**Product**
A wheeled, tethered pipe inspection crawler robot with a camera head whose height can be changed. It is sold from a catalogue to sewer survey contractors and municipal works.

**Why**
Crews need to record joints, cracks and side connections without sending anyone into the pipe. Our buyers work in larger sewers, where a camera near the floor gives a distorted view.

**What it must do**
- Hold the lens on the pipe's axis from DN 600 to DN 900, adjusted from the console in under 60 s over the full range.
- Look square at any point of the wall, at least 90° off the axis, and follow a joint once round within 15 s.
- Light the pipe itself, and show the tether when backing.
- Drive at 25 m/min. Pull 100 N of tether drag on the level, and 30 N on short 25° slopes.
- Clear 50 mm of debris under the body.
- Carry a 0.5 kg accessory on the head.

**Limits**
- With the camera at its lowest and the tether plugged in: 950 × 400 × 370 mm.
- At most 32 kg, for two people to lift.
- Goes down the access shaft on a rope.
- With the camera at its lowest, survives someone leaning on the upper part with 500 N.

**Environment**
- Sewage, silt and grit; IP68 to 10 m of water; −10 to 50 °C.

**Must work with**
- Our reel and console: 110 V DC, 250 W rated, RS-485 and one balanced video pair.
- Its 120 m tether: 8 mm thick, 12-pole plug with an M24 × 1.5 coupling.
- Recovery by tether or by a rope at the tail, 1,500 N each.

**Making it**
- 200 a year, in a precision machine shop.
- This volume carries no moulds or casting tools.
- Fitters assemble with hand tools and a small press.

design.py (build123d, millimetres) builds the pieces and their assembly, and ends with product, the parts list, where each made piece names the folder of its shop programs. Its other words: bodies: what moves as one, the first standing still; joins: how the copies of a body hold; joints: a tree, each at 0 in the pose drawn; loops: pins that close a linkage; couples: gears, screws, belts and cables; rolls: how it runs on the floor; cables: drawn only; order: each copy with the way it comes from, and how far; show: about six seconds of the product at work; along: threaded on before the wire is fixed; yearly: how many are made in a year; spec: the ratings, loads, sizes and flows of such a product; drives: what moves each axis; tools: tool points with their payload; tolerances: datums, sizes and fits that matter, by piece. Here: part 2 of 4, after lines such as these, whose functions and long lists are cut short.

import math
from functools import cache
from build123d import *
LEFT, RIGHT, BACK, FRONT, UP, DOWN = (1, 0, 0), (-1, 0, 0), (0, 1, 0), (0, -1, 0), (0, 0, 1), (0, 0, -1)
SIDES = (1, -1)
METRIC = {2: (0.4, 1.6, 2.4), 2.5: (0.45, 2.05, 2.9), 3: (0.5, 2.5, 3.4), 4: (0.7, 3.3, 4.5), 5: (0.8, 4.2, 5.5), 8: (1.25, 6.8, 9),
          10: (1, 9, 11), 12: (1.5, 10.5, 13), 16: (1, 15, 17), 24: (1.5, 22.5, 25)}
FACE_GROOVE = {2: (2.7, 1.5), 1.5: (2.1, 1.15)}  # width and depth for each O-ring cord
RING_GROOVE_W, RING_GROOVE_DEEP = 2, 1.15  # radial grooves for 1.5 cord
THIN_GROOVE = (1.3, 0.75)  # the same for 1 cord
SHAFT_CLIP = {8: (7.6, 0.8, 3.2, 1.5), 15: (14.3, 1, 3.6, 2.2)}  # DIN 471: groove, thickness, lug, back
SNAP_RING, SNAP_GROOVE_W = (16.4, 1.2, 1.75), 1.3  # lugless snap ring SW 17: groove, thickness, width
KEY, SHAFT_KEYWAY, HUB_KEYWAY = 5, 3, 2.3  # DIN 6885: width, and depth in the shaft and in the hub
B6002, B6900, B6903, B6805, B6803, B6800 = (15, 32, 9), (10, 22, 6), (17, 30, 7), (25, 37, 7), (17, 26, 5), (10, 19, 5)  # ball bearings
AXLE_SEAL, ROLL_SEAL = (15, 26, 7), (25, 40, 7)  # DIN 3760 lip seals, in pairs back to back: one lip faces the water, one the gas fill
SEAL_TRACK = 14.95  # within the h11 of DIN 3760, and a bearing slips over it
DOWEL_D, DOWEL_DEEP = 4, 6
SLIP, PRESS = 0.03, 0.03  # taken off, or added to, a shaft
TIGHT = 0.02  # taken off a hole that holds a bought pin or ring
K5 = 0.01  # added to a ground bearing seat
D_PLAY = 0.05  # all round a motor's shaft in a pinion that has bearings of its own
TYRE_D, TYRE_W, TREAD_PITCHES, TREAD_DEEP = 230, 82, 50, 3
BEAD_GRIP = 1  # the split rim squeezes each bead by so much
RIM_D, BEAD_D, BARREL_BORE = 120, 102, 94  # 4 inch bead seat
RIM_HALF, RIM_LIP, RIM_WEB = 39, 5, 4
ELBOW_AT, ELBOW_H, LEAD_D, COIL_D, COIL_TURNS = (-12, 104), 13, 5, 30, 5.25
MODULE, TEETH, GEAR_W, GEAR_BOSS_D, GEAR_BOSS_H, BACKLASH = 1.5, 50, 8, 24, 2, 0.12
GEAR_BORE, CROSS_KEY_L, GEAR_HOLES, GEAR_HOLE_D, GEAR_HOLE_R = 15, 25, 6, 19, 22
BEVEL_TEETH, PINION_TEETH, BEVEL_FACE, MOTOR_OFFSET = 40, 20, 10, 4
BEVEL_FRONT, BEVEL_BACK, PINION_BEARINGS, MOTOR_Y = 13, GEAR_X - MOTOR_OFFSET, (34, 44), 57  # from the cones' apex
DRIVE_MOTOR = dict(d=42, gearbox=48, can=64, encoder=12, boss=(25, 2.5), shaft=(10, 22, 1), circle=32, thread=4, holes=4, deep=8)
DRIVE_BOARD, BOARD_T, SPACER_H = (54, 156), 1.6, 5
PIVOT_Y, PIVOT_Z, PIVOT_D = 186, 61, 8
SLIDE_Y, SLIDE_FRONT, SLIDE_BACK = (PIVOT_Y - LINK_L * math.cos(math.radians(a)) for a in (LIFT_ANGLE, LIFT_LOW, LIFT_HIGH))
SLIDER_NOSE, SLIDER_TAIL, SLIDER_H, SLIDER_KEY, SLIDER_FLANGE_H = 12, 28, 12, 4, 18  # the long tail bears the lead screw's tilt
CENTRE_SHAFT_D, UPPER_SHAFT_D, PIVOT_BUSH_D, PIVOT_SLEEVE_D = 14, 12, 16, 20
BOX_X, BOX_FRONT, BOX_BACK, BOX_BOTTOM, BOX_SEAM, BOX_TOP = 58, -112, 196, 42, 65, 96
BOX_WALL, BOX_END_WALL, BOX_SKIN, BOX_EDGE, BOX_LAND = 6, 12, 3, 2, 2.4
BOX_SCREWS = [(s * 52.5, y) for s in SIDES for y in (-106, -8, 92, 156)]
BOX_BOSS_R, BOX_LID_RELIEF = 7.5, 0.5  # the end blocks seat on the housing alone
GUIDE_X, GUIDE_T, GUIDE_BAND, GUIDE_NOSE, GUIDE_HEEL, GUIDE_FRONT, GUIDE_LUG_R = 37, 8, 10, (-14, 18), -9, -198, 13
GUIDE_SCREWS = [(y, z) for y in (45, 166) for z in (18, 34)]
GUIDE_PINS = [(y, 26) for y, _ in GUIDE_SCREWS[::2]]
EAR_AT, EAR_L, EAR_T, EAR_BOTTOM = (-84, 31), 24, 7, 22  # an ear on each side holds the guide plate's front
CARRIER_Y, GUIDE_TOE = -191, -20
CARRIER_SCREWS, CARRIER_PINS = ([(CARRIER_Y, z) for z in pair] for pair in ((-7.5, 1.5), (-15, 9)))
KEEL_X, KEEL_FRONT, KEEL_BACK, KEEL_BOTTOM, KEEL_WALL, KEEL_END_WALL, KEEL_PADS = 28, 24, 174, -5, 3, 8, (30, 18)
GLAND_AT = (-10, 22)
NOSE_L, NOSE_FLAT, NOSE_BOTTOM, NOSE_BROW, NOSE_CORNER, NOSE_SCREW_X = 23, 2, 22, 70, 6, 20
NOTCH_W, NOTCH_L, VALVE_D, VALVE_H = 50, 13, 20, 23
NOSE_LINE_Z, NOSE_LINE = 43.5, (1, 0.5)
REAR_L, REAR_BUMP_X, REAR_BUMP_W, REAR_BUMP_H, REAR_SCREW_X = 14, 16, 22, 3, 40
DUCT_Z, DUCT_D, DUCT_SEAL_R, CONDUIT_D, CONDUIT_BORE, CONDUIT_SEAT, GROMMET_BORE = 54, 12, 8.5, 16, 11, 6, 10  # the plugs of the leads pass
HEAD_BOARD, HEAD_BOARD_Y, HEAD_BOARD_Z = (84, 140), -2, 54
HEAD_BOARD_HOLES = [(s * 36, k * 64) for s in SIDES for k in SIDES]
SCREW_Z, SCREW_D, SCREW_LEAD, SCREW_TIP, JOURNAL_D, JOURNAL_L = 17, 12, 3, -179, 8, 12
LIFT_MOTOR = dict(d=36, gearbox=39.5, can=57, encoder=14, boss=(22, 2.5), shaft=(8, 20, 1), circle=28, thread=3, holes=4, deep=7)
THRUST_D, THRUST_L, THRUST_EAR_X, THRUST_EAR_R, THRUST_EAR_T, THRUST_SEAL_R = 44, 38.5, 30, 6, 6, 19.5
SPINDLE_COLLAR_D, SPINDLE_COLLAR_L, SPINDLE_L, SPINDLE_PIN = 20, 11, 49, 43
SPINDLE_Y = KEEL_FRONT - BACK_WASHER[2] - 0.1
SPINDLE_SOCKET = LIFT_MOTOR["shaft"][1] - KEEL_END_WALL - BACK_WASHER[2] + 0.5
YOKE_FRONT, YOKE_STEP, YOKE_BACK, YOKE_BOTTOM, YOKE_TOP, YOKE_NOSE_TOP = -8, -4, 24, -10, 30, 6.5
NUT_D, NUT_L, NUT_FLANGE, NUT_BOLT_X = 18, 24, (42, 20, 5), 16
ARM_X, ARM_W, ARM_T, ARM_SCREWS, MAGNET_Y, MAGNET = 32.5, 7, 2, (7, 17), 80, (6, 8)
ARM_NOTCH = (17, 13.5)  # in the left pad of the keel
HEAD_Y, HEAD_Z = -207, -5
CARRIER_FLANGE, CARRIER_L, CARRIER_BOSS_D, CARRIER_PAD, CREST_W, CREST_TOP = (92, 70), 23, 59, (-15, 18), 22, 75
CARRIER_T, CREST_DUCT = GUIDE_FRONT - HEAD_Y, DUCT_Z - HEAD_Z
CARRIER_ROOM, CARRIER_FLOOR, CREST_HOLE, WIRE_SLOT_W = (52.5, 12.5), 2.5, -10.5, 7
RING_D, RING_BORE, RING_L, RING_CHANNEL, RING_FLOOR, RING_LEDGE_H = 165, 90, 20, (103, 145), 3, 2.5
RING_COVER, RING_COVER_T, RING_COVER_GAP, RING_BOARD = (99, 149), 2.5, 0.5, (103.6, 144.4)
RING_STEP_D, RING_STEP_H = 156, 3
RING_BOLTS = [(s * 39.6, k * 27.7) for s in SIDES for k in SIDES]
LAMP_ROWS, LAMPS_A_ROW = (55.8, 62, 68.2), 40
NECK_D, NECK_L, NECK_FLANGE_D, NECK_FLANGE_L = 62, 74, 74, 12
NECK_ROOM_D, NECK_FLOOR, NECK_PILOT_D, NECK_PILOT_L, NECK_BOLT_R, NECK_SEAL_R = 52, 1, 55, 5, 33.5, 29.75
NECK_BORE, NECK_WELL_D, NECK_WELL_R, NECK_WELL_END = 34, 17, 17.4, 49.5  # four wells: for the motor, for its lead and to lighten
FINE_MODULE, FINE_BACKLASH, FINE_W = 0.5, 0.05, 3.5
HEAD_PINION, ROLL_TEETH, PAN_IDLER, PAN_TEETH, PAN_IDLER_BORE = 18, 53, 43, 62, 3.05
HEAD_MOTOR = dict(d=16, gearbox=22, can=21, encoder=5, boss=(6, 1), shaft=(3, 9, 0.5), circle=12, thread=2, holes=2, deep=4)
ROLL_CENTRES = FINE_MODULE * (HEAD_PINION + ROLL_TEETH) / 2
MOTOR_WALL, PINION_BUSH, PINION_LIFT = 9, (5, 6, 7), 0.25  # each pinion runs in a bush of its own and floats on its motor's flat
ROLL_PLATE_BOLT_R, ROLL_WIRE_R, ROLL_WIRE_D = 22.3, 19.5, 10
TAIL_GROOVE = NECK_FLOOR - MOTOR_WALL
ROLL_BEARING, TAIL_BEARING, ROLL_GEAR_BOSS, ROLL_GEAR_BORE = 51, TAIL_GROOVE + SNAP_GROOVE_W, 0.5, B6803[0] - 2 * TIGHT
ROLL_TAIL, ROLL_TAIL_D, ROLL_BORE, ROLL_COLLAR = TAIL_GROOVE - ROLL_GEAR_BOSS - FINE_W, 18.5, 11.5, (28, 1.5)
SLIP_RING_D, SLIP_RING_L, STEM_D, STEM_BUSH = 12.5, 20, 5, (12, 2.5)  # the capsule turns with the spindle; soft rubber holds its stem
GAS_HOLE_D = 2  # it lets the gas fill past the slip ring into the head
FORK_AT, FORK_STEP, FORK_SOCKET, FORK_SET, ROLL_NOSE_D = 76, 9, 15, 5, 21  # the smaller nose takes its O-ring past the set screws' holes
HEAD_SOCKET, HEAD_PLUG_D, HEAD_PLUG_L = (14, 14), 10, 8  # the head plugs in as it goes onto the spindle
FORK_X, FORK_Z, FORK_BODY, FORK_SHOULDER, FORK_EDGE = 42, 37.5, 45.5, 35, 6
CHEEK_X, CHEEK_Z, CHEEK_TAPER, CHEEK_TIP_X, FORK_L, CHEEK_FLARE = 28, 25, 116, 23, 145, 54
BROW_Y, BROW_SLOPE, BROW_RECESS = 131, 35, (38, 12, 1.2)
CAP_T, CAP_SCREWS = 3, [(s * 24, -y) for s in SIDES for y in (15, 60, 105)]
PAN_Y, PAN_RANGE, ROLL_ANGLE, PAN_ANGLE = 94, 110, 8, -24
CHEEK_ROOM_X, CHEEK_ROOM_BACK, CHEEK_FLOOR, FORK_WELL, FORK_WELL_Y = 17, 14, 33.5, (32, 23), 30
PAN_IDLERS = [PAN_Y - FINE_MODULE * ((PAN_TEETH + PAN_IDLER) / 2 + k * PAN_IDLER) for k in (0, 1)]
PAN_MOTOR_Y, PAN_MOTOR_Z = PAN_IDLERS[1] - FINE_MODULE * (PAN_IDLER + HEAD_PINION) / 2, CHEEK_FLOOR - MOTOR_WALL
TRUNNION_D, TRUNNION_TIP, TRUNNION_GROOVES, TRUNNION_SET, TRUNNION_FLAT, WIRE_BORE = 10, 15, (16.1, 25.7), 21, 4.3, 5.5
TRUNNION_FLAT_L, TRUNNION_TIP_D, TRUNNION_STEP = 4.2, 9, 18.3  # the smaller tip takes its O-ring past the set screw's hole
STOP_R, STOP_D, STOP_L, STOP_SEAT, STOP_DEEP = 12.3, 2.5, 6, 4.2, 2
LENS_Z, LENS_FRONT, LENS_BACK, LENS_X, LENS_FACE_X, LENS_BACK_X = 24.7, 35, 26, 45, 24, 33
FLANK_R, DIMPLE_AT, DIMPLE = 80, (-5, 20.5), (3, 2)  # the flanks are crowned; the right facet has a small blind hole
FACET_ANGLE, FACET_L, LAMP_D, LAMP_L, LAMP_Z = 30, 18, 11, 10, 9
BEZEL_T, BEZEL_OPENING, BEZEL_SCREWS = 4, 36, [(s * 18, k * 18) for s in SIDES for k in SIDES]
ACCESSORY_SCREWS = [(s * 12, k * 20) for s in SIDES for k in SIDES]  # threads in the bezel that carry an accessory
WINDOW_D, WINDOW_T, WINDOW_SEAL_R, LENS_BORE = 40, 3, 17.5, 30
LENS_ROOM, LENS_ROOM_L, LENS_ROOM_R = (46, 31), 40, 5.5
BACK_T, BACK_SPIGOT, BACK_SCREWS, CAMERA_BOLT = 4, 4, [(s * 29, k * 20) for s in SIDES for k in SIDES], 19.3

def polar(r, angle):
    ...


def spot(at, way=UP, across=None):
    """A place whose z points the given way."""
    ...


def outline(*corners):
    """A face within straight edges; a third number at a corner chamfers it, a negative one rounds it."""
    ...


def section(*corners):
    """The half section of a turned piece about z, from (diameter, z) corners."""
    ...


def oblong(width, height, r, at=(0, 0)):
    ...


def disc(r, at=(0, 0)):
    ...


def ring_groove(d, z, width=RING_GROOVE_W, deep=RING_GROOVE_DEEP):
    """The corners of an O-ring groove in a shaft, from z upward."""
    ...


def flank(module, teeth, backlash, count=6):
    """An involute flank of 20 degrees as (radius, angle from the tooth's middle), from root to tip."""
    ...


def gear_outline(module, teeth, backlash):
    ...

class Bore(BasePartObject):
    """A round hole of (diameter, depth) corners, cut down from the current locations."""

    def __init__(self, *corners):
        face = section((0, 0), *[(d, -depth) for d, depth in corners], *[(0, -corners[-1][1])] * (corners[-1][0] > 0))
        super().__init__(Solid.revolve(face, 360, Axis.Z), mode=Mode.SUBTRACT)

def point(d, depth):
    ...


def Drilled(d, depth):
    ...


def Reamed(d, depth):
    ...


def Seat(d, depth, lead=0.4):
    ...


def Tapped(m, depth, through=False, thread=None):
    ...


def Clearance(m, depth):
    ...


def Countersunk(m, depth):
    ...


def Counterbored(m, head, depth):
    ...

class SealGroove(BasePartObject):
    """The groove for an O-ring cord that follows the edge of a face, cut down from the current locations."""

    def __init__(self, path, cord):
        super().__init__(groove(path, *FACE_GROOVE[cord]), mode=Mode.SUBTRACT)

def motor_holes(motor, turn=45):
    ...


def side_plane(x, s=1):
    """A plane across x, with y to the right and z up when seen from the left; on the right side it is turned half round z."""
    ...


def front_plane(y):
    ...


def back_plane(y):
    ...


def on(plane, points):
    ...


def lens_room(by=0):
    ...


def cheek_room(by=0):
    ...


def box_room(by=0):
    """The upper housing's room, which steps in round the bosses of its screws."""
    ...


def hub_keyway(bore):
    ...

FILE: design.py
def make_yoke():
    half, floor = GUIDE_X - 0.3, GUIDE_X - SLIDER_KEY
    with BuildPart() as yoke:
        profile = outline((YOKE_FRONT, YOKE_BOTTOM), (YOKE_BACK, YOKE_BOTTOM), (YOKE_BACK, YOKE_TOP), (YOKE_STEP, YOKE_TOP), (YOKE_STEP, YOKE_NOSE_TOP), (YOKE_FRONT, YOKE_NOSE_TOP))
        extrude(side_plane(-half) * profile, 2 * half)
        for s in SIDES:
            extrude(side_plane(floor, s) * oblong(4 * YOKE_BACK, SLIDER_H, 0), SLIDER_KEY, mode=Mode.SUBTRACT)
            extrude(side_plane(floor, s) * oblong(2 * YOKE_STEP - 2 * YOKE_FRONT, SLIDER_H, 0, (s * YOKE_FRONT, SLIDER_H / 2)), SLIDER_KEY, mode=Mode.SUBTRACT)
        with Locations(side_plane(floor)):
            Bore((PIVOT_D, 0), (PIVOT_D, 2 * floor))
        with Locations(*on(front_plane(YOKE_STEP), [(0, SCREW_Z)])):
            Bore((NUT_D + 0.1, 0), (NUT_D + 0.1, YOKE_BACK - YOKE_STEP))
        with Locations(*on(front_plane(YOKE_STEP), [(s * NUT_BOLT_X, SCREW_Z) for s in SIDES])):
            Tapped(4, 9)
        with Locations(*[(ARM_X, y, YOKE_TOP) for y in ARM_SCREWS]):
            Tapped(3, 7)
    return yoke.part


def make_magnet_arm():
    start, end = ARM_SCREWS[0] - ARM_W / 2, MAGNET_Y + ARM_W / 2
    with BuildPart() as arm:
        extrude(oblong(ARM_W, end - start, 2, (0, (start + end) / 2)), ARM_T)
        with Locations(*[(0, y, ARM_T) for y in ARM_SCREWS]):
            Clearance(3, ARM_T)
    return arm.part


def make_guide_plate():
    """x is the crawler's y."""
    (low, high), lug, end = GUIDE_NOSE, GUIDE_LUG_R, PIVOT_Y + GUIDE_LUG_R
    front, back, toe = SLIDE_FRONT - SLIDER_NOSE, SLIDE_BACK + SLIDER_TAIL, 2 * CARRIER_Y - GUIDE_FRONT
    with BuildPart() as plate:
        extrude(outline((end, BOX_BOTTOM), (BOX_FRONT + 1, BOX_BOTTOM), (BOX_FRONT + 1, high, -6), (GUIDE_FRONT, high),
                        (GUIDE_FRONT, GUIDE_TOE), (toe, GUIDE_TOE, -3), (toe + low - GUIDE_TOE, low, -6), (GUIDE_HEEL, low, -12),
                        (GUIDE_HEEL + 10, GUIDE_BAND, -10), (PIVOT_Y - lug, GUIDE_BAND, -6), (PIVOT_Y - lug, -lug, -lug), (end, -lug, -lug)), GUIDE_T)
        extrude(oblong(back - front + 0.1, SLIDER_H, 4.2, ((front + back) / 2, 0)), GUIDE_T, mode=Mode.SUBTRACT)
        with Locations((PIVOT_Y, 0, GUIDE_T)):
            Bore((PIVOT_BUSH_D, 0), (PIVOT_BUSH_D, GUIDE_T))
        with Locations(*on(Plane.XY.offset(GUIDE_T), GUIDE_SCREWS + CARRIER_SCREWS)):
            Clearance(4, GUIDE_T)
        with Locations(*on(Plane.XY.offset(GUIDE_T), GUIDE_PINS + CARRIER_PINS)):
            Bore((DOWEL_D - TIGHT, 0), (DOWEL_D - TIGHT, GUIDE_T))
        with Locations((*EAR_AT, GUIDE_T)):
            Tapped(5, GUIDE_T, through=True)
    return plate.part


def make_lift_spindle():
    """z runs forward from the motor's end; the collar pulls on the thrust bearing."""
    seat, track = B6002[0] + K5, SPINDLE_COLLAR_L + B6002[2]
    with BuildPart() as spindle:
        revolve(section((0, 0), (SPINDLE_COLLAR_D, 0, 0.5), (SPINDLE_COLLAR_D, SPINDLE_COLLAR_L, 0.3), (seat, SPINDLE_COLLAR_L), (seat, track), (SEAL_TRACK, track + 0.5),
                        (SEAL_TRACK, SPINDLE_L, 1), (0, SPINDLE_L)), Axis.Z)
        with Locations(spot((0, 0, 0), DOWN)):
            Reamed(LIFT_MOTOR["shaft"][0], SPINDLE_SOCKET)
        with Locations((0, 0, SPINDLE_L)):
            Reamed(JOURNAL_D, JOURNAL_L + 0.5)
        with Locations(spot((SPINDLE_COLLAR_D / 2, 0, SPINDLE_COLLAR_L / 2), LEFT)):
            Tapped(5, SPINDLE_COLLAR_D / 2, through=True)
        with Locations(spot((seat / 2, 0, SPINDLE_PIN), LEFT)):
            Bore((DOWEL_D - TIGHT, 0), (DOWEL_D - TIGHT, seat))
    return spindle.part


THRUST_SHOULDER = KEEL_FRONT - SPINDLE_Y + SPINDLE_COLLAR_L + B6002[2]
LIFT_SEALS = THRUST_SHOULDER + 0.5 + AXLE_SEAL[2]  # where their backs meet


def make_thrust_housing():
    with BuildPart() as housing:
        extrude(oblong(2 * (THRUST_EAR_X + THRUST_EAR_R), 2 * THRUST_EAR_R, THRUST_EAR_R), THRUST_EAR_T)
        extrude(disc(THRUST_D / 2), THRUST_L)
        fillet([e for e in housing.edges().filter_by(Axis.Z) if e.length < THRUST_L - 1 and abs(e.center().X) < THRUST_D / 2 and abs(e.center().Y) > 1], 5.5)
        with Locations(spot((0, 0, 0), DOWN)):
            Seat(B6002[1] - TIGHT, THRUST_SHOULDER)
            Bore((AXLE_SEAL[1], 0), (AXLE_SEAL[1], LIFT_SEALS + AXLE_SEAL[2]), (20, LIFT_SEALS + AXLE_SEAL[2]), (20, THRUST_L))
            SealGroove(disc(THRUST_SEAL_R), 1.5)
        with Locations(*[(s * THRUST_EAR_X, 0, THRUST_EAR_T) for s in SIDES]):
            Clearance(4, THRUST_EAR_T)
    return housing.part


# Upper housing
def box_plan(short=0):
    return oblong(2 * BOX_X, BOX_BACK - BOX_FRONT - 2 * short, 0, (0, (BOX_BACK + BOX_FRONT) / 2))


def make_upper_housing():
    keel_y, keel_l, floor = (KEEL_FRONT + KEEL_BACK) / 2, KEEL_BACK - KEEL_FRONT, BOX_BOTTOM + BOX_SKIN
    with BuildPart() as box:
        extrude(Plane.XY.offset(BOX_BOTTOM) * box_plan(), BOX_SEAM - BOX_BOTTOM)
        chamfer(box.edges().filter_by(Axis.Y), 1)
        extrude(Plane.XY.offset(KEEL_BOTTOM) * oblong(2 * KEEL_X, keel_l, 0, (0, keel_y)), BOX_BOTTOM - KEEL_BOTTOM)
        pads = [(GUIDE_X, KEEL_FRONT), (GUIDE_X, KEEL_FRONT + KEEL_PADS[0]), (KEEL_X, KEEL_FRONT + KEEL_PADS[0], -8.5),
                (KEEL_X, KEEL_BACK - KEEL_PADS[1], -8.5), (GUIDE_X, KEEL_BACK - KEEL_PADS[1]), (GUIDE_X, KEEL_BACK)]
        extrude(Plane.XY.offset(GUIDE_BAND) * outline(*pads, *[(-x, *rest) for x, *rest in reversed(pads)]), BOX_BOTTOM - GUIDE_BAND)
        notch = oblong(2 * ARM_NOTCH[0], ARM_NOTCH[1], 4.2, (KEEL_FRONT, BOX_BOTTOM - ARM_NOTCH[1] / 2))
        extrude(side_plane(KEEL_X + 0.2) * notch, GUIDE_X - KEEL_X, mode=Mode.SUBTRACT)
        extrude(Plane.XY.offset(floor) * box_room(), BOX_SEAM - floor, mode=Mode.SUBTRACT)
        well = oblong(2 * (KEEL_X - KEEL_WALL), keel_l - 2 * KEEL_END_WALL, 6.5, (0, keel_y))
        extrude(Plane.XY.offset(KEEL_BOTTOM + KEEL_WALL) * well, floor - KEEL_BOTTOM, mode=Mode.SUBTRACT)
        with Locations(*[(x, HEAD_BOARD_Y + y, floor) for x, y in HEAD_BOARD_HOLES]):
            Cylinder(3.5, HEAD_BOARD_Z - floor, align=(Align.CENTER, Align.CENTER, Align.MIN))
        with Locations(*[(x, HEAD_BOARD_Y + y, HEAD_BOARD_Z) for x, y in HEAD_BOARD_HOLES]):
            Tapped(3, 7.5)
        with Locations((0, 0, BOX_SEAM)):
            SealGroove(box_room(BOX_LAND), 1.5)
        with Locations(*[spot((x, y, BOX_BOTTOM), DOWN) for x, y in BOX_SCREWS]):
            Counterbored(4, 4.5, BOX_SEAM - BOX_BOTTOM)
        for s in SIDES:
            with Locations(*on(side_plane(GUIDE_X, s), [(s * y, z) for y, z in GUIDE_SCREWS])):
                Tapped(4, 8)
            with Locations(*on(side_plane(GUIDE_X, s), [(s * y, z) for y, z in GUIDE_PINS])):
                Reamed(DOWEL_D - TIGHT, DOWEL_DEEP + 0.5)
            ear = side_plane(GUIDE_X + GUIDE_T + 0.05, s)
            extrude(ear * oblong(EAR_L, BOX_BOTTOM - EAR_BOTTOM, 0, (s * EAR_AT[0], (BOX_BOTTOM + EAR_BOTTOM) / 2)), EAR_T - 0.05)
            with Locations(*on(side_plane(GUIDE_X + GUIDE_T + EAR_T, s), [(s * EAR_AT[0], EAR_AT[1])])):
                Clearance(5, EAR_T)
        for plane, x in ((front_plane(BOX_FRONT), NOSE_SCREW_X), (back_plane(BOX_BACK), REAR_SCREW_X)):
            with Locations(*on(plane, [(s * x, DUCT_Z) for s in SIDES])):
                Tapped(4, 8)
            with Locations(*on(plane, [(0, DUCT_Z)])):
                Bore((DUCT_D, 0), (DUCT_D, BOX_END_WALL))
        bulkhead = front_plane(KEEL_FRONT)
        with Locations(*on(bulkhead, [(0, SCREW_Z)])):
            Bore((LIFT_MOTOR["boss"][0], 0), (LIFT_MOTOR["boss"][0], KEEL_END_WALL))
        with Locations(*on(bulkhead, [(x, SCREW_Z + z) for x, z in motor_holes(LIFT_MOTOR)])):
            Countersunk(3, KEEL_END_WALL)
        with Locations(*on(bulkhead, [(s * THRUST_EAR_X, SCREW_Z) for s in SIDES])):
            Tapped(4, 8)
        with Locations(spot((GLAND_AT[0], KEEL_BACK, GLAND_AT[1]), BACK)):
            Tapped(12, KEEL_END_WALL, through=True)
    return box.part


def make_housing_lid():
    high = BOX_TOP - BOX_SEAM
    with BuildPart() as lid:
        extrude(box_plan(BOX_LID_RELIEF), high)
        chamfer(lid.edges().filter_by(Axis.Y).group_by(Axis.Z)[-1], BOX_EDGE)
        chamfer(lid.edges().filter_by(Axis.Y).group_by(Axis.Z)[0], 1)
        extrude(box_room(), high - BOX_SKIN, mode=Mode.SUBTRACT)
        with Locations(*[spot((x, y, 0), DOWN) for x, y in BOX_SCREWS]):
            Tapped(4, 8.5)
    return lid.part


def make_front_block():
    """y = 0 lies against the upper housing."""
    with BuildPart() as block:
        extrude(Plane.XY.offset(NOSE_BOTTOM) * outline((BOX_X, 0), (-BOX_X, 0), (-BOX_X, -NOSE_L, NOSE_CORNER), (BOX_X, -NOSE_L, NOSE_CORNER)), BOX_TOP - NOSE_BOTTOM)
        extrude(side_plane(-BOX_X) * outline((-NOSE_FLAT, BOX_TOP), (-NOSE_L, BOX_TOP), (-NOSE_L, NOSE_BROW)), 2 * BOX_X, mode=Mode.SUBTRACT)
        extrude(front_plane(0) * oblong(2 * GUIDE_X + 4, 2 * (BOX_BOTTOM - NOSE_BOTTOM), 6.5, (0, NOSE_BOTTOM)), NOSE_L, mode=Mode.SUBTRACT)
        extrude(Plane.XY.offset(NOSE_BROW) * oblong(NOTCH_W, 2 * NOTCH_L, 4.5, (0, -NOSE_L)), BOX_TOP, mode=Mode.SUBTRACT)
        with Locations((0, -NOSE_L / 2 - 1, BOX_TOP)):
            Bore((VALVE_D + 2, 0), (VALVE_D + 2, BOX_TOP - NOSE_BROW))
        with Locations((0, -NOSE_L / 2 - 1, NOSE_BROW)):
            Bore((10, 0), (10, 8.5), (METRIC[10][1], 8.5), (METRIC[10][1], NOSE_BROW - DUCT_Z))
        face = front_plane(-NOSE_L)
        extrude(face * oblong(2 * BOX_X, NOSE_LINE[0], 0, (0, NOSE_LINE_Z)), -NOSE_LINE[1], mode=Mode.SUBTRACT)
        with Locations(*on(face, [(0, DUCT_Z)])):
            Seat(CONDUIT_D, CONDUIT_SEAT, 0.6)
            Bore((DUCT_D, 0), (DUCT_D, NOSE_L))
        with Locations(*on(face, [(s * NOSE_SCREW_X, DUCT_Z) for s in SIDES])):
            Counterbored(4, 4.5, NOSE_L)
        with Locations(*on(back_plane(0), [(0, DUCT_Z)])):
            SealGroove(disc(DUCT_SEAL_R), 1.5)
    return block.part


def make_rear_block():
    half = REAR_BUMP_W / 2
    top = [(BOX_X, BOX_BOTTOM, 1), (BOX_X, BOX_TOP, BOX_EDGE), (REAR_BUMP_X + half + 6, BOX_TOP, -7), (REAR_BUMP_X + half - 3, BOX_TOP + REAR_BUMP_H, -7),
           (REAR_BUMP_X - half + 5, BOX_TOP + REAR_BUMP_H, -7), (REAR_BUMP_X - half - 3, BOX_TOP, -7)]
    with BuildPart() as block:
        extrude(back_plane(0) * outline(*top, *[(-x, *rest) for x, *rest in reversed(top)]), REAR_L)
        chamfer(block.edges().group_by(Axis.Y)[-1], 1)
        with Locations(*on(back_plane(REAR_L), [(0, DUCT_Z)])):
            Bore((16, 0), (16, 8), (15, 8), (15, 10), (DUCT_D, 10), (DUCT_D, REAR_L))
        with Locations(*on(back_plane(REAR_L), [(s * REAR_SCREW_X, DUCT_Z) for s in SIDES])):
            Counterbored(4, 4.5, REAR_L)
        with Locations(*on(front_plane(0), [(0, DUCT_Z)])):
            SealGroove(disc(DUCT_SEAL_R), 1.5)
    return block.part


def make_head_board():
    with BuildPart() as board:
        extrude(oblong(*HEAD_BOARD, 3), BOARD_T)
        with Locations(*HEAD_BOARD_HOLES):
            Cylinder(1.6, 2 * BOARD_T, mode=Mode.SUBTRACT)
    return board.part


CONDUIT_PLAY = 0.5  # at each end; the conduit rocks on its O-rings and bears no load
CONDUIT_Y = BOX_FRONT - NOSE_L + CONDUIT_SEAT - CONDUIT_PLAY
CONDUIT_L = CONDUIT_Y - (HEAD_Y + CARRIER_L - CONDUIT_SEAT + CONDUIT_PLAY)
CONDUIT_GROOVES = (1.5, CONDUIT_L - 1.5 - RING_GROOVE_W)


def make_conduit():
    d = CONDUIT_D - 0.2
    grooves = [corner for z in CONDUIT_GROOVES for corner in ring_groove(d, z, deep=RING_GROOVE_DEEP - 0.1)]
    with BuildPart() as conduit:
        revolve(section((CONDUIT_BORE, 0, 0.3), (d, 0, 0.4), *grooves, (d, CONDUIT_L, 0.4), (CONDUIT_BORE, CONDUIT_L, 0.3)), Axis.Z)
    return conduit.part


# Carrier, ring light and neck: z points forward from the carrier's face, y up
NECK_BOLTS = [polar(NECK_BOLT_R, 45 + 90 * k) for k in range(4)]


def make_carrier():
    low, high = CARRIER_PAD
    with BuildPart() as carrier:
        with BuildSketch() as flange:
            RectangleRounded(*CARRIER_FLANGE, 5)
            Rectangle(CREST_W, CREST_TOP, align=(Align.CENTER, Align.MIN))
            fillet([v for v in flange.vertices() if abs(v.X) < CREST_W and v.Y < CREST_TOP - 1], 4.5)
        extrude(amount=-CARRIER_T)
        with BuildSketch() as body:
            Circle(CARRIER_BOSS_D / 2)
            with Locations((0, (low + high) / 2)):
                Rectangle(2 * GUIDE_X, high - low)
            Rectangle(CREST_W, CREST_TOP, align=(Align.CENTER, Align.MIN))
            fillet([v for v in body.vertices() if abs(math.hypot(v.X, v.Y) - CARRIER_BOSS_D / 2) < 0.01 and abs(v.Y) > 1], 4.2)
        extrude(amount=-CARRIER_L)
        Seat(NECK_PILOT_D, NECK_PILOT_L + 0.2, 0.3)
        Bore((CARRIER_ROOM[0], 0), CARRIER_ROOM)
        # Seat of the slip ring's rubber bush, and the way of its leads
        with BuildSketch():
            Circle(STEM_BUSH[0] / 2)
            SlotCenterPoint((0, ROLL_PLATE_BOLT_R / 2), (0, 0), WIRE_SLOT_W)
        extrude(amount=CARRIER_FLOOR - CARRIER_L, mode=Mode.SUBTRACT)
        SealGroove(disc(NECK_SEAL_R), 1.5)
        with Locations((0, CREST_DUCT)):
            Bore((DUCT_D, 0), (DUCT_D, CARRIER_L))
            SealGroove(disc(DUCT_SEAL_R), 1.5)
        with Locations(spot((0, CREST_DUCT, -CARRIER_L), DOWN)):
            Seat(CONDUIT_D, CONDUIT_SEAT, 0.6)
        with Locations(spot((0, CREST_TOP, CREST_HOLE), BACK)):
            Bore((12, 0), (12, 9), (METRIC[12][1], 9), *point(METRIC[12][1], CREST_TOP - ROLL_WIRE_R))
        with Locations(*on(Plane.XY, NECK_BOLTS + RING_BOLTS)):
            Clearance(3, CARRIER_T)
        with Locations(*[spot((s * GUIDE_X, z - HEAD_Z, HEAD_Y - y), (s, 0, 0)) for s in SIDES for y, z in CARRIER_SCREWS]):
            Tapped(4, 7.5)
        with Locations(*[spot((s * GUIDE_X, z - HEAD_Z, HEAD_Y - y), (s, 0, 0)) for s in SIDES for y, z in CARRIER_PINS]):
            Reamed(DOWEL_D - TIGHT, DOWEL_DEEP + 0.5)
    return carrier.part


RING_BOARD_Z = RING_FLOOR + RING_LEDGE_H
RING_WIRES = [polar(LAMP_ROWS[2] + 0.8, 90 + s * 360 / LAMPS_A_ROW) for s in SIDES]


def make_ring_housing():
    (inner, outer), rebate = RING_CHANNEL, RING_L - RING_COVER_T
    with BuildPart() as ring:
        revolve(section((RING_BORE, 0, 0.5), (RING_D, 0, 1.5), (RING_D, RING_L - RING_STEP_H, -3), (RING_STEP_D, RING_L - RING_STEP_H), (RING_STEP_D, RING_L, 1),
                        (RING_COVER[1], RING_L), (RING_COVER[1], rebate), (outer, rebate), (outer, RING_BOARD_Z),
                        (outer - 3, RING_BOARD_Z), (outer - 3, RING_FLOOR), (inner + 3, RING_FLOOR), (inner + 3, RING_BOARD_Z), (inner, RING_BOARD_Z),
                        (inner, rebate), (RING_COVER[0], rebate), (RING_COVER[0], RING_L), (RING_BORE, RING_L, 1.5)), Axis.Z)
        with Locations(*[spot((*p, 0), DOWN) for p in RING_BOLTS]):
            Tapped(3, 8)
        with Locations((0, CREST_DUCT, RING_FLOOR)):
            Bore((8, 0), (8, RING_FLOOR))
    return ring.part


def make_ring_cover():
    with BuildPart() as cover:
        with BuildSketch():
            Circle(RING_COVER[1] / 2 - RING_COVER_GAP)
            Circle(RING_COVER[0] / 2 + RING_COVER_GAP, mode=Mode.SUBTRACT)
        extrude(amount=RING_COVER_T)
    return cover.part


def make_ring_board():
    with BuildPart() as board:
        with BuildSketch():
            Circle(RING_BOARD[1] / 2)
            Circle(RING_BOARD[0] / 2, mode=Mode.SUBTRACT)
        extrude(amount=BOARD_T)
    return board.part


ROLL_SEALS = NECK_L - ROLL_SEAL[2]  # where their backs meet; they are changed from outside, with the head off
ROLL_PLATE_AT = [polar(ROLL_PLATE_BOLT_R, 45 + 90 * k) for k in range(4)]
NECK_WELLS = [polar(NECK_WELL_R, 90 * k) for k in range(4)]


def make_neck():
    pilot, seals = NECK_PILOT_D - SLIP, ROLL_SEALS - ROLL_SEAL[2]
    with BuildPart() as neck:
        revolve(section((NECK_ROOM_D, -NECK_PILOT_L, 0.3), (pilot, -NECK_PILOT_L, 0.4), (pilot, 0), (NECK_FLANGE_D, 0, 0.3), (NECK_FLANGE_D, NECK_FLANGE_L, -3), (NECK_D, NECK_FLANGE_L),
                        (NECK_D, NECK_L, 2), (ROLL_SEAL[1], NECK_L, 0.8), (ROLL_SEAL[1], seals), (B6805[1], seals, 0.4), (B6805[1], ROLL_BEARING),
                        (NECK_BORE, ROLL_BEARING), (NECK_BORE, NECK_FLOOR), (NECK_ROOM_D, NECK_FLOOR)), Axis.Z)
        with Locations(*[spot((*p, 0), DOWN) for p in NECK_BOLTS]):
            Tapped(3, 8)
        with Locations(*[spot((*p, NECK_FLOOR), DOWN) for p in ROLL_PLATE_AT]):
            Tapped(3, 8)
        with Locations(*[spot((*p, NECK_FLOOR), DOWN) for p in NECK_WELLS]):
            Bore((NECK_WELL_D, 0), (NECK_WELL_D, NECK_WELL_END - NECK_FLOOR))
    return neck.part


SPINDLE_END = FORK_AT + FORK_SOCKET
SPINDLE_GROOVE, HEAD_SOCKET_AT = SPINDLE_END - 1.5 - RING_GROOVE_W, SPINDLE_END - 1.2 - HEAD_SOCKET[1]


def make_roll_spindle():
    """The front bearing goes on from the tail and takes the push; the rear one takes the pull, through the snap ring."""
    tail, seat, track, nose = B6803[0] + K5, B6805[0] + K5, B6805[0] - SLIP, ROLL_NOSE_D - SLIP
    shoulder, collar, step = TAIL_BEARING + B6803[2], ROLL_BEARING + B6805[2], FORK_AT + FORK_STEP - 0.3
    capsule, socket = SLIP_RING_D + 0.1, HEAD_SOCKET[0] + 0.1
    with BuildPart() as spindle:
        revolve(section((capsule, ROLL_TAIL, 0.3), (tail, ROLL_TAIL, 0.4), (tail, TAIL_GROOVE), (SNAP_RING[0], TAIL_GROOVE), (SNAP_RING[0], TAIL_BEARING), (tail, TAIL_BEARING),
                        (tail, shoulder), (ROLL_TAIL_D, shoulder), (ROLL_TAIL_D, ROLL_BEARING - 1), (seat, ROLL_BEARING - 1, 0.5),
                        (seat, collar), (ROLL_COLLAR[0], collar), (ROLL_COLLAR[0], collar + ROLL_COLLAR[1]), (track, collar + ROLL_COLLAR[1]), (track, step, 0.6), (nose, step),
                        *ring_groove(nose, SPINDLE_GROOVE), (nose, SPINDLE_END, 0.6), (socket, SPINDLE_END, 0.5), (socket, HEAD_SOCKET_AT), (ROLL_BORE, HEAD_SOCKET_AT),
                        (ROLL_BORE, ROLL_TAIL + SLIP_RING_L), (capsule, ROLL_TAIL + SLIP_RING_L)), Axis.Z)
        with Locations(*[(s * (B6805[0] - 1), 0, FORK_AT + FORK_SET) for s in SIDES]):
            Box(B6805[0], B6805[0], 5, mode=Mode.SUBTRACT)
        with Locations(spot((ROLL_TAIL_D / 2, 0, ROLL_BEARING / 2), LEFT)):
            Bore((GAS_HOLE_D, 0), (GAS_HOLE_D, ROLL_TAIL_D / 2))
    return spindle.part


def make_roll_gear():
    with BuildPart() as gear:
        extrude(gear_outline(FINE_MODULE, ROLL_TEETH, FINE_BACKLASH), FINE_W, dir=UP)
        extrude(disc(10), FINE_W + ROLL_GEAR_BOSS)
        with Locations((0, 0, FINE_W + ROLL_GEAR_BOSS)):
            Seat(ROLL_GEAR_BORE, FINE_W + ROLL_GEAR_BOSS, 0.3)
    return gear.part


PINION_SHANK = PINION_BUSH[2] - 0.2


def make_head_pinion():
    d, _, flat = HEAD_MOTOR["shaft"]
    with BuildPart() as pinion:
        extrude(gear_outline(FINE_MODULE, HEAD_PINION, FINE_BACKLASH), FINE_W, dir=UP)
        revolve(section((0, -PINION_SHANK), (PINION_BUSH[0] - SLIP, -PINION_SHANK, 0.3), (PINION_BUSH[0] - SLIP, 0), (0, 0)), Axis.Z)
        with BuildSketch(Plane.XY.offset(FINE_W)):
            Circle(d / 2 + D_PLAY)
            with Locations((d - flat + D_PLAY, 0)):
                Rectangle(d, 2 * d, mode=Mode.SUBTRACT)
        extrude(amount=-FINE_W - PINION_SHANK, mode=Mode.SUBTRACT)
    return pinion.part


def make_pan_idler():
    with BuildPart() as gear:
        extrude(gear_outline(FINE_MODULE, PAN_IDLER, FINE_BACKLASH), FINE_W, dir=UP)
        with Locations((0, 0, FINE_W)):
            Seat(PAN_IDLER_BORE, FINE_W, 0.3)
    return gear.part


def make_roll_plate():
    """The motor seats on z = 0, and the spindle's rear bearing lies in the other face."""
    with BuildPart() as plate:
        extrude(disc(NECK_ROOM_D / 2 - SLIP), MOTOR_WALL)
        chamfer(plate.edges().group_by(Axis.Z)[0], 0.4)
        top = Plane.XY.offset(MOTOR_WALL)
        with Locations(top):
            Seat(B6803[1], SNAP_GROOVE_W + B6803[2] + 0.15, 0.3)
            Bore((B6803[1] - 2.5, 0), (B6803[1] - 2.5, MOTOR_WALL))
        with Locations(*on(top, [(0, -ROLL_CENTRES)])):
            Seat(PINION_BUSH[1], MOTOR_WALL, 0.3)
        with Locations(*on(top, [(x, y - ROLL_CENTRES) for x, y in motor_holes(HEAD_MOTOR, 0)])):
            Countersunk(2, MOTOR_WALL)
        with Locations(*on(top, [(0, ROLL_WIRE_R)])):
            Bore((ROLL_WIRE_D + 1, 0), (ROLL_WIRE_D, 0.5), (ROLL_WIRE_D, MOTOR_WALL - 0.5), (ROLL_WIRE_D + 1, MOTOR_WALL))
        with Locations(*on(top, ROLL_PLATE_AT)):
            Clearance(3, MOTOR_WALL)
    return plate.part


# Fork and lens block
BROW_RUN = (FORK_L - BROW_Y) / 2
BROW = Plane((0, -BROW_Y - BROW_RUN, FORK_Z - BROW_RUN * math.tan(math.radians(BROW_SLOPE))), x_dir=LEFT, z_dir=(0, *polar(1, 90 + BROW_SLOPE)))
FORK_CHAMFER = FORK_X - CHEEK_X


def cheek_x(y):
    return CHEEK_X - (CHEEK_X - CHEEK_TIP_X) * (y - CHEEK_TAPER) / (FORK_L - CHEEK_TAPER)

def make_fork():
    with BuildPart() as fork:
        extrude(front_plane(0) * outline(*[(s * FORK_X, k * FORK_Z, FORK_CHAMFER) for s, k in ((1, 1), (-1, 1), (-1, -1), (1, -1))]), FORK_L)
        chamfer(fork.edges().group_by(Axis.Y)[-1], FORK_EDGE)
        plan = [(FORK_X + 1, 0), (FORK_X + 1, 1.5 - FORK_SHOULDER), (CHEEK_X, -CHEEK_FLARE, -12), (CHEEK_X, -CHEEK_TAPER, -30), (CHEEK_TIP_X, -FORK_L, -5)]
        extrude(outline(*plan, *[(-x, *rest) for x, *rest in reversed(plan)]), FORK_Z, both=True, mode=Mode.INTERSECT)
        extrude(side_plane(0) * oblong(2 * (FORK_L - FORK_BODY), 2 * CHEEK_Z, 0, (-FORK_L, 0)), FORK_X, both=True, mode=Mode.SUBTRACT)
        for turn in (0, 180):
            cheek = Rot(0, turn, 0)
            extrude(cheek * (BROW * oblong(2 * FORK_X, 4 * BROW_RUN, 0)), 10, mode=Mode.SUBTRACT)
            extrude(cheek * Pos(0, 0, CHEEK_FLOOR) * cheek_room(), FORK_Z - CHEEK_FLOOR, mode=Mode.SUBTRACT)
            with Locations(cheek * Pos(0, 0, FORK_Z)):
                SealGroove(cheek_room(BOX_LAND), 1.5)
                with Locations(*CAP_SCREWS):
                    Tapped(2.5, 6)
            with Locations(cheek * Pos(0, -PAN_Y, CHEEK_FLOOR)):
                Seat(B6800[1] - TIGHT, B6800[2], 0.3)
                Bore((15, 0), (15, B6800[2] + 0.3), (TRUNNION_D + 1.05, B6800[2] + 0.3), (TRUNNION_D + 0.05, B6800[2] + 0.8), (TRUNNION_D + 0.05, CHEEK_FLOOR - CHEEK_Z))
        extrude(BROW * oblong(*BROW_RECESS[:2], 2.5), -BROW_RECESS[2], mode=Mode.SUBTRACT)
        extrude(Plane.XY.offset(PAN_MOTOR_Z) * oblong(*FORK_WELL, 6.5, (0, -FORK_WELL_Y)), -2 * FORK_Z, mode=Mode.SUBTRACT)
        floor = Plane.XY.offset(CHEEK_FLOOR)
        with Locations(*on(floor, [(0, -PAN_MOTOR_Y)])):
            Seat(PINION_BUSH[1], MOTOR_WALL, 0.3)
        with Locations(*on(floor, [(x, y - PAN_MOTOR_Y) for x, y in motor_holes(HEAD_MOTOR, 0)])):
            Countersunk(2, MOTOR_WALL)
        with Locations(*on(floor, [(0, -y) for y in PAN_IDLERS])):
            Reamed(3 - TIGHT, 4.6)
        with Locations(*on(floor, [(0, -STOP_R - PAN_Y)])):
            Reamed(STOP_D - TIGHT, STOP_SEAT + 0.1)
        with Locations(back_plane(0)):
            Seat(B6805[0], FORK_STEP, 0.6)
            Bore((HEAD_PLUG_D + 0.1, 0), (HEAD_PLUG_D + 0.1, FORK_WELL_Y - FORK_WELL[1] / 2 + 1))
        with Locations(back_plane(-FORK_STEP)):
            Seat(ROLL_NOSE_D, FORK_SOCKET - FORK_STEP, 0.8)
        with Locations(*[spot((s * FORK_X, -FORK_SET, 0), (s, 0, 0)) for s in SIDES]):
            Bore((4.5, 0), (4.5, 18), (4, 18), (4, FORK_X - B6805[0] / 2 + 1))
    return fork.part


def make_cheek_cover():
    half = [(CHEEK_X, -FORK_EDGE, -3), (CHEEK_X, -CHEEK_TAPER, -30), (cheek_x(BROW_Y), -BROW_Y, -3)]
    with BuildPart() as cover:
        extrude(outline(*half, *[(-x, *rest) for x, *rest in reversed(half)]), CAP_T)
        chamfer(cover.edges().group_by(Axis.Z)[-1], 1)
        with Locations(*on(Plane.XY.offset(CAP_T), CAP_SCREWS)):
            Countersunk(2.5, CAP_T)
    return cover.part


def trunnion_shank():
    """From the tip in the lens block to the shoulder on the bearing; z counts from the roll axis."""
    d, tip, step, bearing = TRUNNION_D - SLIP, TRUNNION_TIP_D - SLIP, TRUNNION_STEP + 0.1, CHEEK_FLOOR - B6800[2]
    return ((tip, TRUNNION_TIP, 0.3), *ring_groove(tip, TRUNNION_GROOVES[0], *THIN_GROOVE), (tip, step), (d, step, 0.2), *ring_groove(d, TRUNNION_GROOVES[1]),
            (d, bearing - 0.3), (TRUNNION_D, bearing), (TRUNNION_D, CHEEK_FLOOR), (12.5, CHEEK_FLOOR))


def trunnion_flat():
    return Solid.make_box(TRUNNION_D, TRUNNION_D, TRUNNION_FLAT_L, Plane((TRUNNION_FLAT, -TRUNNION_D / 2, TRUNNION_SET - TRUNNION_FLAT_L / 2)))


PAN_GEAR_Z = CHEEK_FLOOR + PINION_LIFT


def make_pan_trunnion():
    with BuildPart() as trunnion:
        revolve(section((0, TRUNNION_TIP), *trunnion_shank(), (12.5, PAN_GEAR_Z), (0, PAN_GEAR_Z)), Axis.Z)
        extrude(Plane.XY.offset(PAN_GEAR_Z) * gear_outline(FINE_MODULE, PAN_TEETH, FINE_BACKLASH), FINE_W, dir=UP)
        add(trunnion_flat(), mode=Mode.SUBTRACT)
        # The stop pin runs in this groove, inside the seals
        with BuildSketch(Plane.XY.offset(PAN_GEAR_Z)):
            SlotArc(Edge.make_circle(STOP_R, start_angle=90 - PAN_RANGE, end_angle=90 + PAN_RANGE), STOP_D + 0.3)
        extrude(amount=STOP_DEEP, mode=Mode.SUBTRACT)
    return trunnion.part


def make_wire_trunnion():
    with BuildPart() as trunnion:
        revolve(section((WIRE_BORE, TRUNNION_TIP, 0.4), *trunnion_shank(), (12.5, CHEEK_FLOOR + 1, 0.2), (WIRE_BORE, CHEEK_FLOOR + 1, 1.5)), Axis.Z)
        add(trunnion_flat(), mode=Mode.SUBTRACT)
    return trunnion.part


def facet(s):
    """The middle of the slanted face that carries two lamps."""
    run, fall = polar(FACET_L / 2, FACET_ANGLE)
    return Plane((s * (LENS_FACE_X + run), fall - LENS_FRONT, 0), x_dir=(*polar(1, s * FACET_ANGLE), 0), z_dir=(*polar(1, s * FACET_ANGLE - 90), 0))


LAMP_SPOTS = [place for s in SIDES for place in on(facet(s), [(0, LAMP_Z), (0, -LAMP_Z)])]


def make_lens_block():
    run, fall = polar(FACET_L, FACET_ANGLE)
    half = [(LENS_FACE_X, -LENS_FRONT), (LENS_FACE_X + run, fall - LENS_FRONT, -3), (LENS_X, -14, -10), (LENS_X, 12, -10), (LENS_BACK_X, LENS_BACK)]
    with BuildPart() as block:
        extrude(outline(*half, *[(-x, *rest) for x, *rest in reversed(half)]), LENS_Z, both=True)
        chamfer(block.edges().group_by(Axis.Z)[0] + block.edges().group_by(Axis.Z)[-1], 0.8)
        for s in SIDES:
            extrude(front_plane(0) * disc(FLANK_R, (s * (LENS_X - 0.1 - FLANK_R), 0)), LENS_FRONT, both=True, mode=Mode.INTERSECT)
        back, face = back_plane(LENS_BACK), front_plane(-LENS_FRONT)
        extrude(back * lens_room(), -LENS_ROOM_L, mode=Mode.SUBTRACT)
        with Locations(back):
            SealGroove(lens_room(BOX_LAND), 1.5)
        with Locations(*on(back, BACK_SCREWS), *on(face, BEZEL_SCREWS)):
            Tapped(2.5, 5)
        with Locations(face):
            Seat(WINDOW_D + 0.3, WINDOW_T + 0.05, 0.3)
            Bore((LENS_BORE, 0), (LENS_BORE, LENS_FRONT))
        with Locations(face.offset(-WINDOW_T - 0.05)):
            SealGroove(disc(WINDOW_SEAL_R), 1.5)
        with Locations(*LAMP_SPOTS):
            Seat(LAMP_D + 0.1, LAMP_L)
            Drilled(4, 24)
        with Locations(*on(facet(-1), [DIMPLE_AT])):
            Drilled(*DIMPLE)
        with Locations((0, 0, LENS_Z), spot((0, 0, -LENS_Z), DOWN)):
            Seat(TRUNNION_D, LENS_Z - TRUNNION_STEP, 0.5)
        with Locations((0, 0, TRUNNION_STEP), spot((0, 0, -TRUNNION_STEP), DOWN)):
            Seat(TRUNNION_TIP_D, TRUNNION_STEP - LENS_ROOM[1] / 2)
        with Locations(*[spot((-LENS_X, 0, k * TRUNNION_SET), RIGHT) for k in SIDES]):
            Bore((4.5, 0), (4.5, 26), (4, 26), (4, LENS_X - TRUNNION_D / 2 + 1))
    return block.part


def make_bezel():
    with BuildPart() as bezel:
        extrude(oblong(2 * LENS_FACE_X, 2 * LENS_Z - 1.6, 2), BEZEL_T)
        chamfer(bezel.edges().group_by(Axis.Z)[-1], 0.8)
        with Locations((0, 0, BEZEL_T)):
            Seat(BEZEL_OPENING, BEZEL_T, 1)
        with Locations(*on(Plane.XY.offset(BEZEL_T), BEZEL_SCREWS)):
            Countersunk(2.5, BEZEL_T)
        with Locations(*on(Plane.XY.offset(BEZEL_T), ACCESSORY_SCREWS)):
            Tapped(3, BEZEL_T, through=True)
    return bezel.part


def make_back_cover():
    with BuildPart() as cover:
        extrude(oblong(2 * LENS_BACK_X, 2 * LENS_Z - 1.6, 2), BACK_T)
        chamfer(cover.edges().group_by(Axis.Z)[-1], 0.8)
        extrude(lens_room(-0.1), -BACK_SPIGOT)
        chamfer(cover.edges().group_by(Axis.Z)[0], 0.5)
        with Locations(*on(Plane.XY.offset(BACK_T), BACK_SCREWS)):
            Countersunk(2.5, BACK_T)
        with Locations(*[spot((s * CAMERA_BOLT, 0, -BACK_SPIGOT), DOWN) for s in SIDES]):
            Tapped(2.5, 4.8)
    return cover.part


# Bought parts
def turned(*corners):
    with BuildPart() as part:
        revolve(section(*corners), Axis.Z)
    return part.part


def sleeve(bore, outside, length):
    return turned((bore, 0), (outside, 0), (outside, length), (bore, length))


def dowel(d, length):
    return turned((0, 0), (d, 0, 0.1 * d), (d, length, 0.1 * d), (0, length))


@cache
def screw(kind, m, length):
    """ISO 4762 cap, ISO 7380 button, ISO 10642 countersunk or ISO 4026 set screw."""
    cap = {2: 3.8, 2.5: 4.5, 3: 5.5, 4: 7, 5: 8.5, 8: 13}.get(m)
    top, key = {"cap": (m, 0.78 * m), "button": (0.55 * m, 0.62 * m), "sunk": (0, 0.62 * m), "set": (0, 0.5 * m)}[kind]
    head = {"cap": [(m, 0), (cap, 0), (cap, top, 0.1 * m)], "button": [(m, 0), (1.9 * m, 0), (1.9 * m, 0.25 * m, -0.25 * m), (0.9 * m, top)],
            "sunk": [(m, -0.62 * m), (2.24 * m, 0)], "set": [(m, 0)]}[kind]
    with BuildPart() as part:
        revolve(section((0, -length), (m, -length, 0.12 * m), *head, (0, top)), Axis.Z)
        with BuildSketch(Plane.XY.offset(top)):
            RegularPolygon(key / 2, 6, major_radius=False)
        extrude(amount=-0.45 * m, mode=Mode.SUBTRACT)
    return part.part


@cache
def bearing_ring(size, outer):
    bore, outside, width = size
    split, race = bore + 0.32 * (outside - bore), bore + 0.7 * (outside - bore)
    if outer:
        return turned((split + 0.6, 0.4), (race, 0.4), (race, 0), (outside, 0, 0.3), (outside, width, 0.3), (race, width), (race, width - 0.4), (split + 0.6, width - 0.4))
    return turned((bore, 0, 0.3), (split, 0), (split, width), (bore, width, 0.3))


@cache
def lip_seal(size, d):
    """Its back lies on z = 0, and its lip on a track of diameter d."""
    _, outside, w = size
    h = outside - d
    return turned((d + 0.3 * h, 0), (outside, 0, 0.4), (outside, w, 0.4), (d + 0.75 * h, w), (d + 0.75 * h, 0.3 * w), (d + 0.4 * h, 0.3 * w),
                  (d + 0.45 * h, 0.95 * w), (d + 0.25 * h, 0.95 * w), (d, 0.72 * w))


@cache
def o_ring(middle, cord=1.5):
    with BuildPart() as ring:
        Torus(middle, cord / 2)
    return ring.part


def cord_ring(path, cord):
    """An O-ring in the groove that follows the edge of a face."""
    wire = Pos(0, 0, -FACE_GROOVE[cord][1] / 2) * path.outer_wire()
    with BuildPart() as ring:
        sweep(Plane(wire @ 0, z_dir=wire % 0) * disc(cord / 2), wire)
    return ring.part


@cache
def shaft_clip(d):
    root, thick, lug, back = SHAFT_CLIP[d]
    with BuildPart() as clip:
        with BuildSketch():
            with Locations((0, 0.2 * back)):
                Circle(root / 2 + 0.8 * back)
            Rectangle(2.8 * lug, root / 2 + lug, align=(Align.CENTER, Align.MAX))
            Circle(root / 2 + lug, mode=Mode.INTERSECT)
            Circle(root / 2, mode=Mode.SUBTRACT)
            Rectangle(0.27 * d, d + lug, align=(Align.CENTER, Align.MAX), mode=Mode.SUBTRACT)
            with Locations(*[(s * 0.9 * lug, -root / 2 - 0.3 * lug) for s in SIDES]):
                Circle(0.6, mode=Mode.SUBTRACT)
        extrude(amount=thick)
    return clip.part


def make_snap_ring():
    root, thick, wide = SNAP_RING
    with BuildPart() as ring:
        with BuildSketch():
            Circle(root / 2 + wide)
            Circle(root / 2, mode=Mode.SUBTRACT)
            Rectangle(wide, root, align=(Align.CENTER, Align.MIN), mode=Mode.SUBTRACT)
        extrude(amount=thick)
    return ring.part


@cache
def key(length, ends):
    """DIN 6885, with the radius of its ends; it stands on the keyway's floor at x = 0."""
    with BuildPart() as part:
        extrude(side_plane(0) * oblong(KEY, length, ends), KEY)
    return part.part


def gear_motor(motor, turn):
    """The case of a planetary gear motor with its encoder; the mounting face lies on z = 0."""
    d, gearbox, (boss, boss_h), hole = motor["d"], motor["gearbox"], motor["boss"], motor["shaft"][0] + 0.1
    can, end = gearbox + motor["can"], gearbox + motor["can"] + motor["encoder"]
    with BuildPart() as case:
        revolve(section((0, -motor["deep"] - 0.1), (hole, -motor["deep"] - 0.1), (hole, boss_h), (boss - 0.04, boss_h, 0.2), (boss - 0.04, 0), (d, 0, 0.3), (d, -gearbox),
                        (d - 0.4, -gearbox), (d - 0.4, -can, 0.4), (0.9 * d, -can), (0.9 * d, -end, 0.6), (0, -end)), Axis.Z)
        with Locations(*motor_holes(motor, turn)):
            Tapped(motor["thread"], motor["deep"], through=True)
    return case.part


def motor_shaft(motor):
    d, length, flat = motor["shaft"]
    with BuildPart() as shaft:
        revolve(section((0, -motor["deep"]), (d, -motor["deep"]), (d, length, 0.05 * d), (0, length)), Axis.Z)
        if flat:
            with Locations((d - flat, 0, length)):
                Box(d, d, 1.5 * length, mode=Mode.SUBTRACT)
    return shaft.part


def motor_end(motor):
    return motor["gearbox"] + motor["can"] + motor["encoder"]


def motor_threads(motor, turn):
    return [female(motor["thread"], (*p, 0), (*p, -motor["deep"])) for p in motor_holes(motor, turn)]


def female(m, start, end, pitch=None):
    return {"male": False, "d": m, "pitch": pitch or METRIC[m][0], "from": start, "to": end}


def male(m, start, end, pitch=None):
    return {**female(m, start, end, pitch), "male": True}


def bevel_gear(teeth, mate, bore, hub, front, back):
    """A straight bevel gear; its cone's apex lies at the origin, and a tooth points to +x."""
    cone, reach = math.atan2(teeth, mate), MODULE * math.hypot(teeth, mate) / 2
    along, out = Vector(math.sin(cone), 0, math.cos(cone)), Vector(math.cos(cone), 0, -math.sin(cone))
    virtual, small = teeth / math.cos(cone), 1 - BEVEL_FACE / reach
    side = [(x - MODULE * virtual / 2, y) for x, y in (polar(r, a) for r, a in flank(MODULE, virtual, 0.15, 4))]
    side = [(side[0][0] - 0.6, side[0][1]), *side]
    heel = [along * reach + out * x + Vector(0, way * y, 0) for way in SIDES for x, y in side[::way]]
    root = along * reach - out * 1.25 * MODULE
    with BuildPart() as gear:
        toe, rim = root * (small - 0.005), root * 1.005
        foot = rim - out * 2
        revolve(section((bore, front), (2 * toe.X - 2, front), (2 * toe.X, toe.Z), (2 * rim.X, rim.Z), (2 * foot.X, foot.Z + 0.5), (hub, foot.Z + 0.5), (hub, back), (bore, back)), Axis.Z)
        tooth = Solid.make_loft([Wire.make_polygon([p * f for p in heel]) for f in (1, small)], ruled=True)
        with PolarLocations(0, teeth):
            add(tooth)
    return gear.part


def make_bevel_wheel():
    with BuildPart() as wheel:
        add(bevel_gear(BEVEL_TEETH, PINION_TEETH, GEAR_BORE, 28, BEVEL_FRONT, BEVEL_BACK), rotation=(0, 0, 180 / BEVEL_TEETH))
        extrude(hub_keyway(GEAR_BORE), BEVEL_BACK, mode=Mode.SUBTRACT)
    return wheel.part


def make_bevel_pinion():
    """Its shoulder on the front bearing sets the mounting distance."""
    bore, _, flat = DRIVE_MOTOR["shaft"]
    hub, back = B6903[0] + K5, PINION_BEARINGS[1] + B6903[2]
    with BuildPart() as pinion:
        add(bevel_gear(PINION_TEETH, BEVEL_TEETH, bore - 2 * flat - 1, B6903[0] + 3, 21.5, PINION_BEARINGS[0]))
        revolve(section((0, PINION_BEARINGS[0]), (hub, PINION_BEARINGS[0]), (hub, back, 0.4), (0, back)), Axis.Z)
        with BuildSketch():
            Circle(bore / 2 + D_PLAY)
            with Locations((bore - flat + D_PLAY, 0)):
                Rectangle(bore, 2 * bore, mode=Mode.SUBTRACT)
        extrude(amount=back, mode=Mode.SUBTRACT)
    return pinion.part


def make_tyre():
    r, half, bead, seat = TYRE_D / 2, TYRE_W / 2, RIM_HALF - RIM_LIP + BEAD_GRIP, (BEAD_D - BEAD_GRIP) / 2
    wall = [(RIM_D / 2 + 0.5, bead), (RIM_D / 2 + 6, half - 2.5), (r - 32, half), (r - 14, half - 3.5), (r - 4.5, half - 15), (r - 0.8, half - 30)]
    with BuildPart() as tyre:
        with BuildSketch(Plane.XZ):
            with BuildLine():
                Spline(*wall, (r, 0), *[(x, -z) for x, z in reversed(wall)])
                Polyline(wall[0], (seat + 1, bead), (seat, bead - 1), (seat, 1 - bead), (seat + 1, -bead), (wall[0][0], -bead))
            make_face()
        revolve(axis=Axis.Z)
        rib = Solid.extrude(Plane.XZ.offset(-2) * outline((r + 2, -19), (r + 2, 19), (r - 2 - TREAD_DEEP, 19), (r - TREAD_DEEP, 8), (r - TREAD_DEEP, -8), (r - 2 - TREAD_DEEP, -19)), (0, -4, 0))
        notches = [Solid.extrude(Plane.XZ.offset(-2.2) * outline((r, s * 21), (r, s * 44), (r - 21, s * 44), (r - 16, s * 35), (r - 9, s * 28), (r - 6, s * 21)), (0, -4.4, 0)) for s in SIDES]
        with PolarLocations(0, TREAD_PITCHES, 1.5):
            add([rib, *[n.rotate(Axis.Z, 180 / TREAD_PITCHES) for n in notches]], mode=Mode.SUBTRACT)
        for s in SIDES:
            revolve(section((TYRE_D, s * 18), (TYRE_D, s * 21.5), (TYRE_D - 11, s * 21.5), (TYRE_D - 11, s * 18)), Axis.Z, mode=Mode.SUBTRACT)
    return tyre.part


SCREW_SHOULDER = SPINDLE_Y - SPINDLE_L


def make_lead_screw():
    """Tr12 x 3; z runs forward from the journal's shoulder."""
    length = SCREW_SHOULDER - SCREW_TIP
    with BuildPart() as part:
        revolve(section((0, -JOURNAL_L), (JOURNAL_D - 0.02, -JOURNAL_L, 0.4), (JOURNAL_D - 0.02, 0), (SCREW_D, 0, 0.5), (SCREW_D, length, 1.5), (0, length)), Axis.Z)
        with Locations(spot((JOURNAL_D / 2, 0, SPINDLE_PIN - SPINDLE_L), LEFT)):
            Bore((DOWEL_D, 0), (DOWEL_D, JOURNAL_D))
    return part.part


def make_lead_nut():
    wide, high, thick = NUT_FLANGE
    with BuildPart() as nut:
        extrude(oblong(wide, high, 8), thick)
        extrude(disc(NUT_D / 2), thick - NUT_L)
        with Locations((0, 0, thick)):
            Bore((SCREW_D + 0.1, 0), (SCREW_D + 0.1, NUT_L))
            with Locations(*[(s * NUT_BOLT_X, 0) for s in SIDES]):
                Clearance(4, thick)
    return nut.part


def fitting(thread, length, across, high, *above, bore=0):
    """A threaded fitting with a hexagon on z = 0 and (diameter, z) corners above it."""
    with BuildPart() as part:
        revolve(section((bore, -length), (thread, -length, 0.5), (thread, high), *above, (bore, above[-1][1])), Axis.Z)
        with BuildSketch():
            RegularPolygon(across / 2, 6, major_radius=False)
            Circle(thread / 2 - 0.5, mode=Mode.SUBTRACT)
        extrude(amount=high)
    return part.part


def make_fill_valve():
    with BuildPart() as valve:
        revolve(section((0, -7), (10, -7, 0.5), (10, 0), (VALVE_D - 2, 0), (VALVE_D - 2, 5), (VALVE_D, 5, 0.5), (VALVE_D, VALVE_H, -4), (0, VALVE_H)), Axis.Z)
        with Locations((0, 0, 12)):
            with PolarLocations(VALVE_D / 2 + 0.4, 16):
                Cylinder(1, 11, mode=Mode.SUBTRACT)
    return valve.part


def make_plug_screw():
    with BuildPart() as plug:
        revolve(section((0, -7), (12, -7, 0.5), (12, 0), (17, 0), (17, 3, 0.4), (0, 3)), Axis.Z)
        with BuildSketch(Plane.XY.offset(3)):
            RegularPolygon(3, 6, major_radius=False)
        extrude(amount=-5, mode=Mode.SUBTRACT)
    return plug.part


def make_elbow():
    """An angled cable gland; the cable leaves toward +y."""
    with BuildPart() as elbow:
        revolve(section((0, -8), (12, -8, 0.5), (12, 0), (20, 0), (20, ELBOW_H + 9, -5), (0, ELBOW_H + 9)), Axis.Z)
        with Locations(spot((0, 0, ELBOW_H), BACK)):
            add(turned((0, 0), (14, 0), (14, 13), (17, 13, 0.8), (17, 28, 2.5), (0, 28)))
        with Locations(spot((0, 28, ELBOW_H), BACK), spot((0, 0, -8), DOWN)):
            Bore((LEAD_D + 0.2, 0), (LEAD_D + 0.2, 8))
    return elbow.part
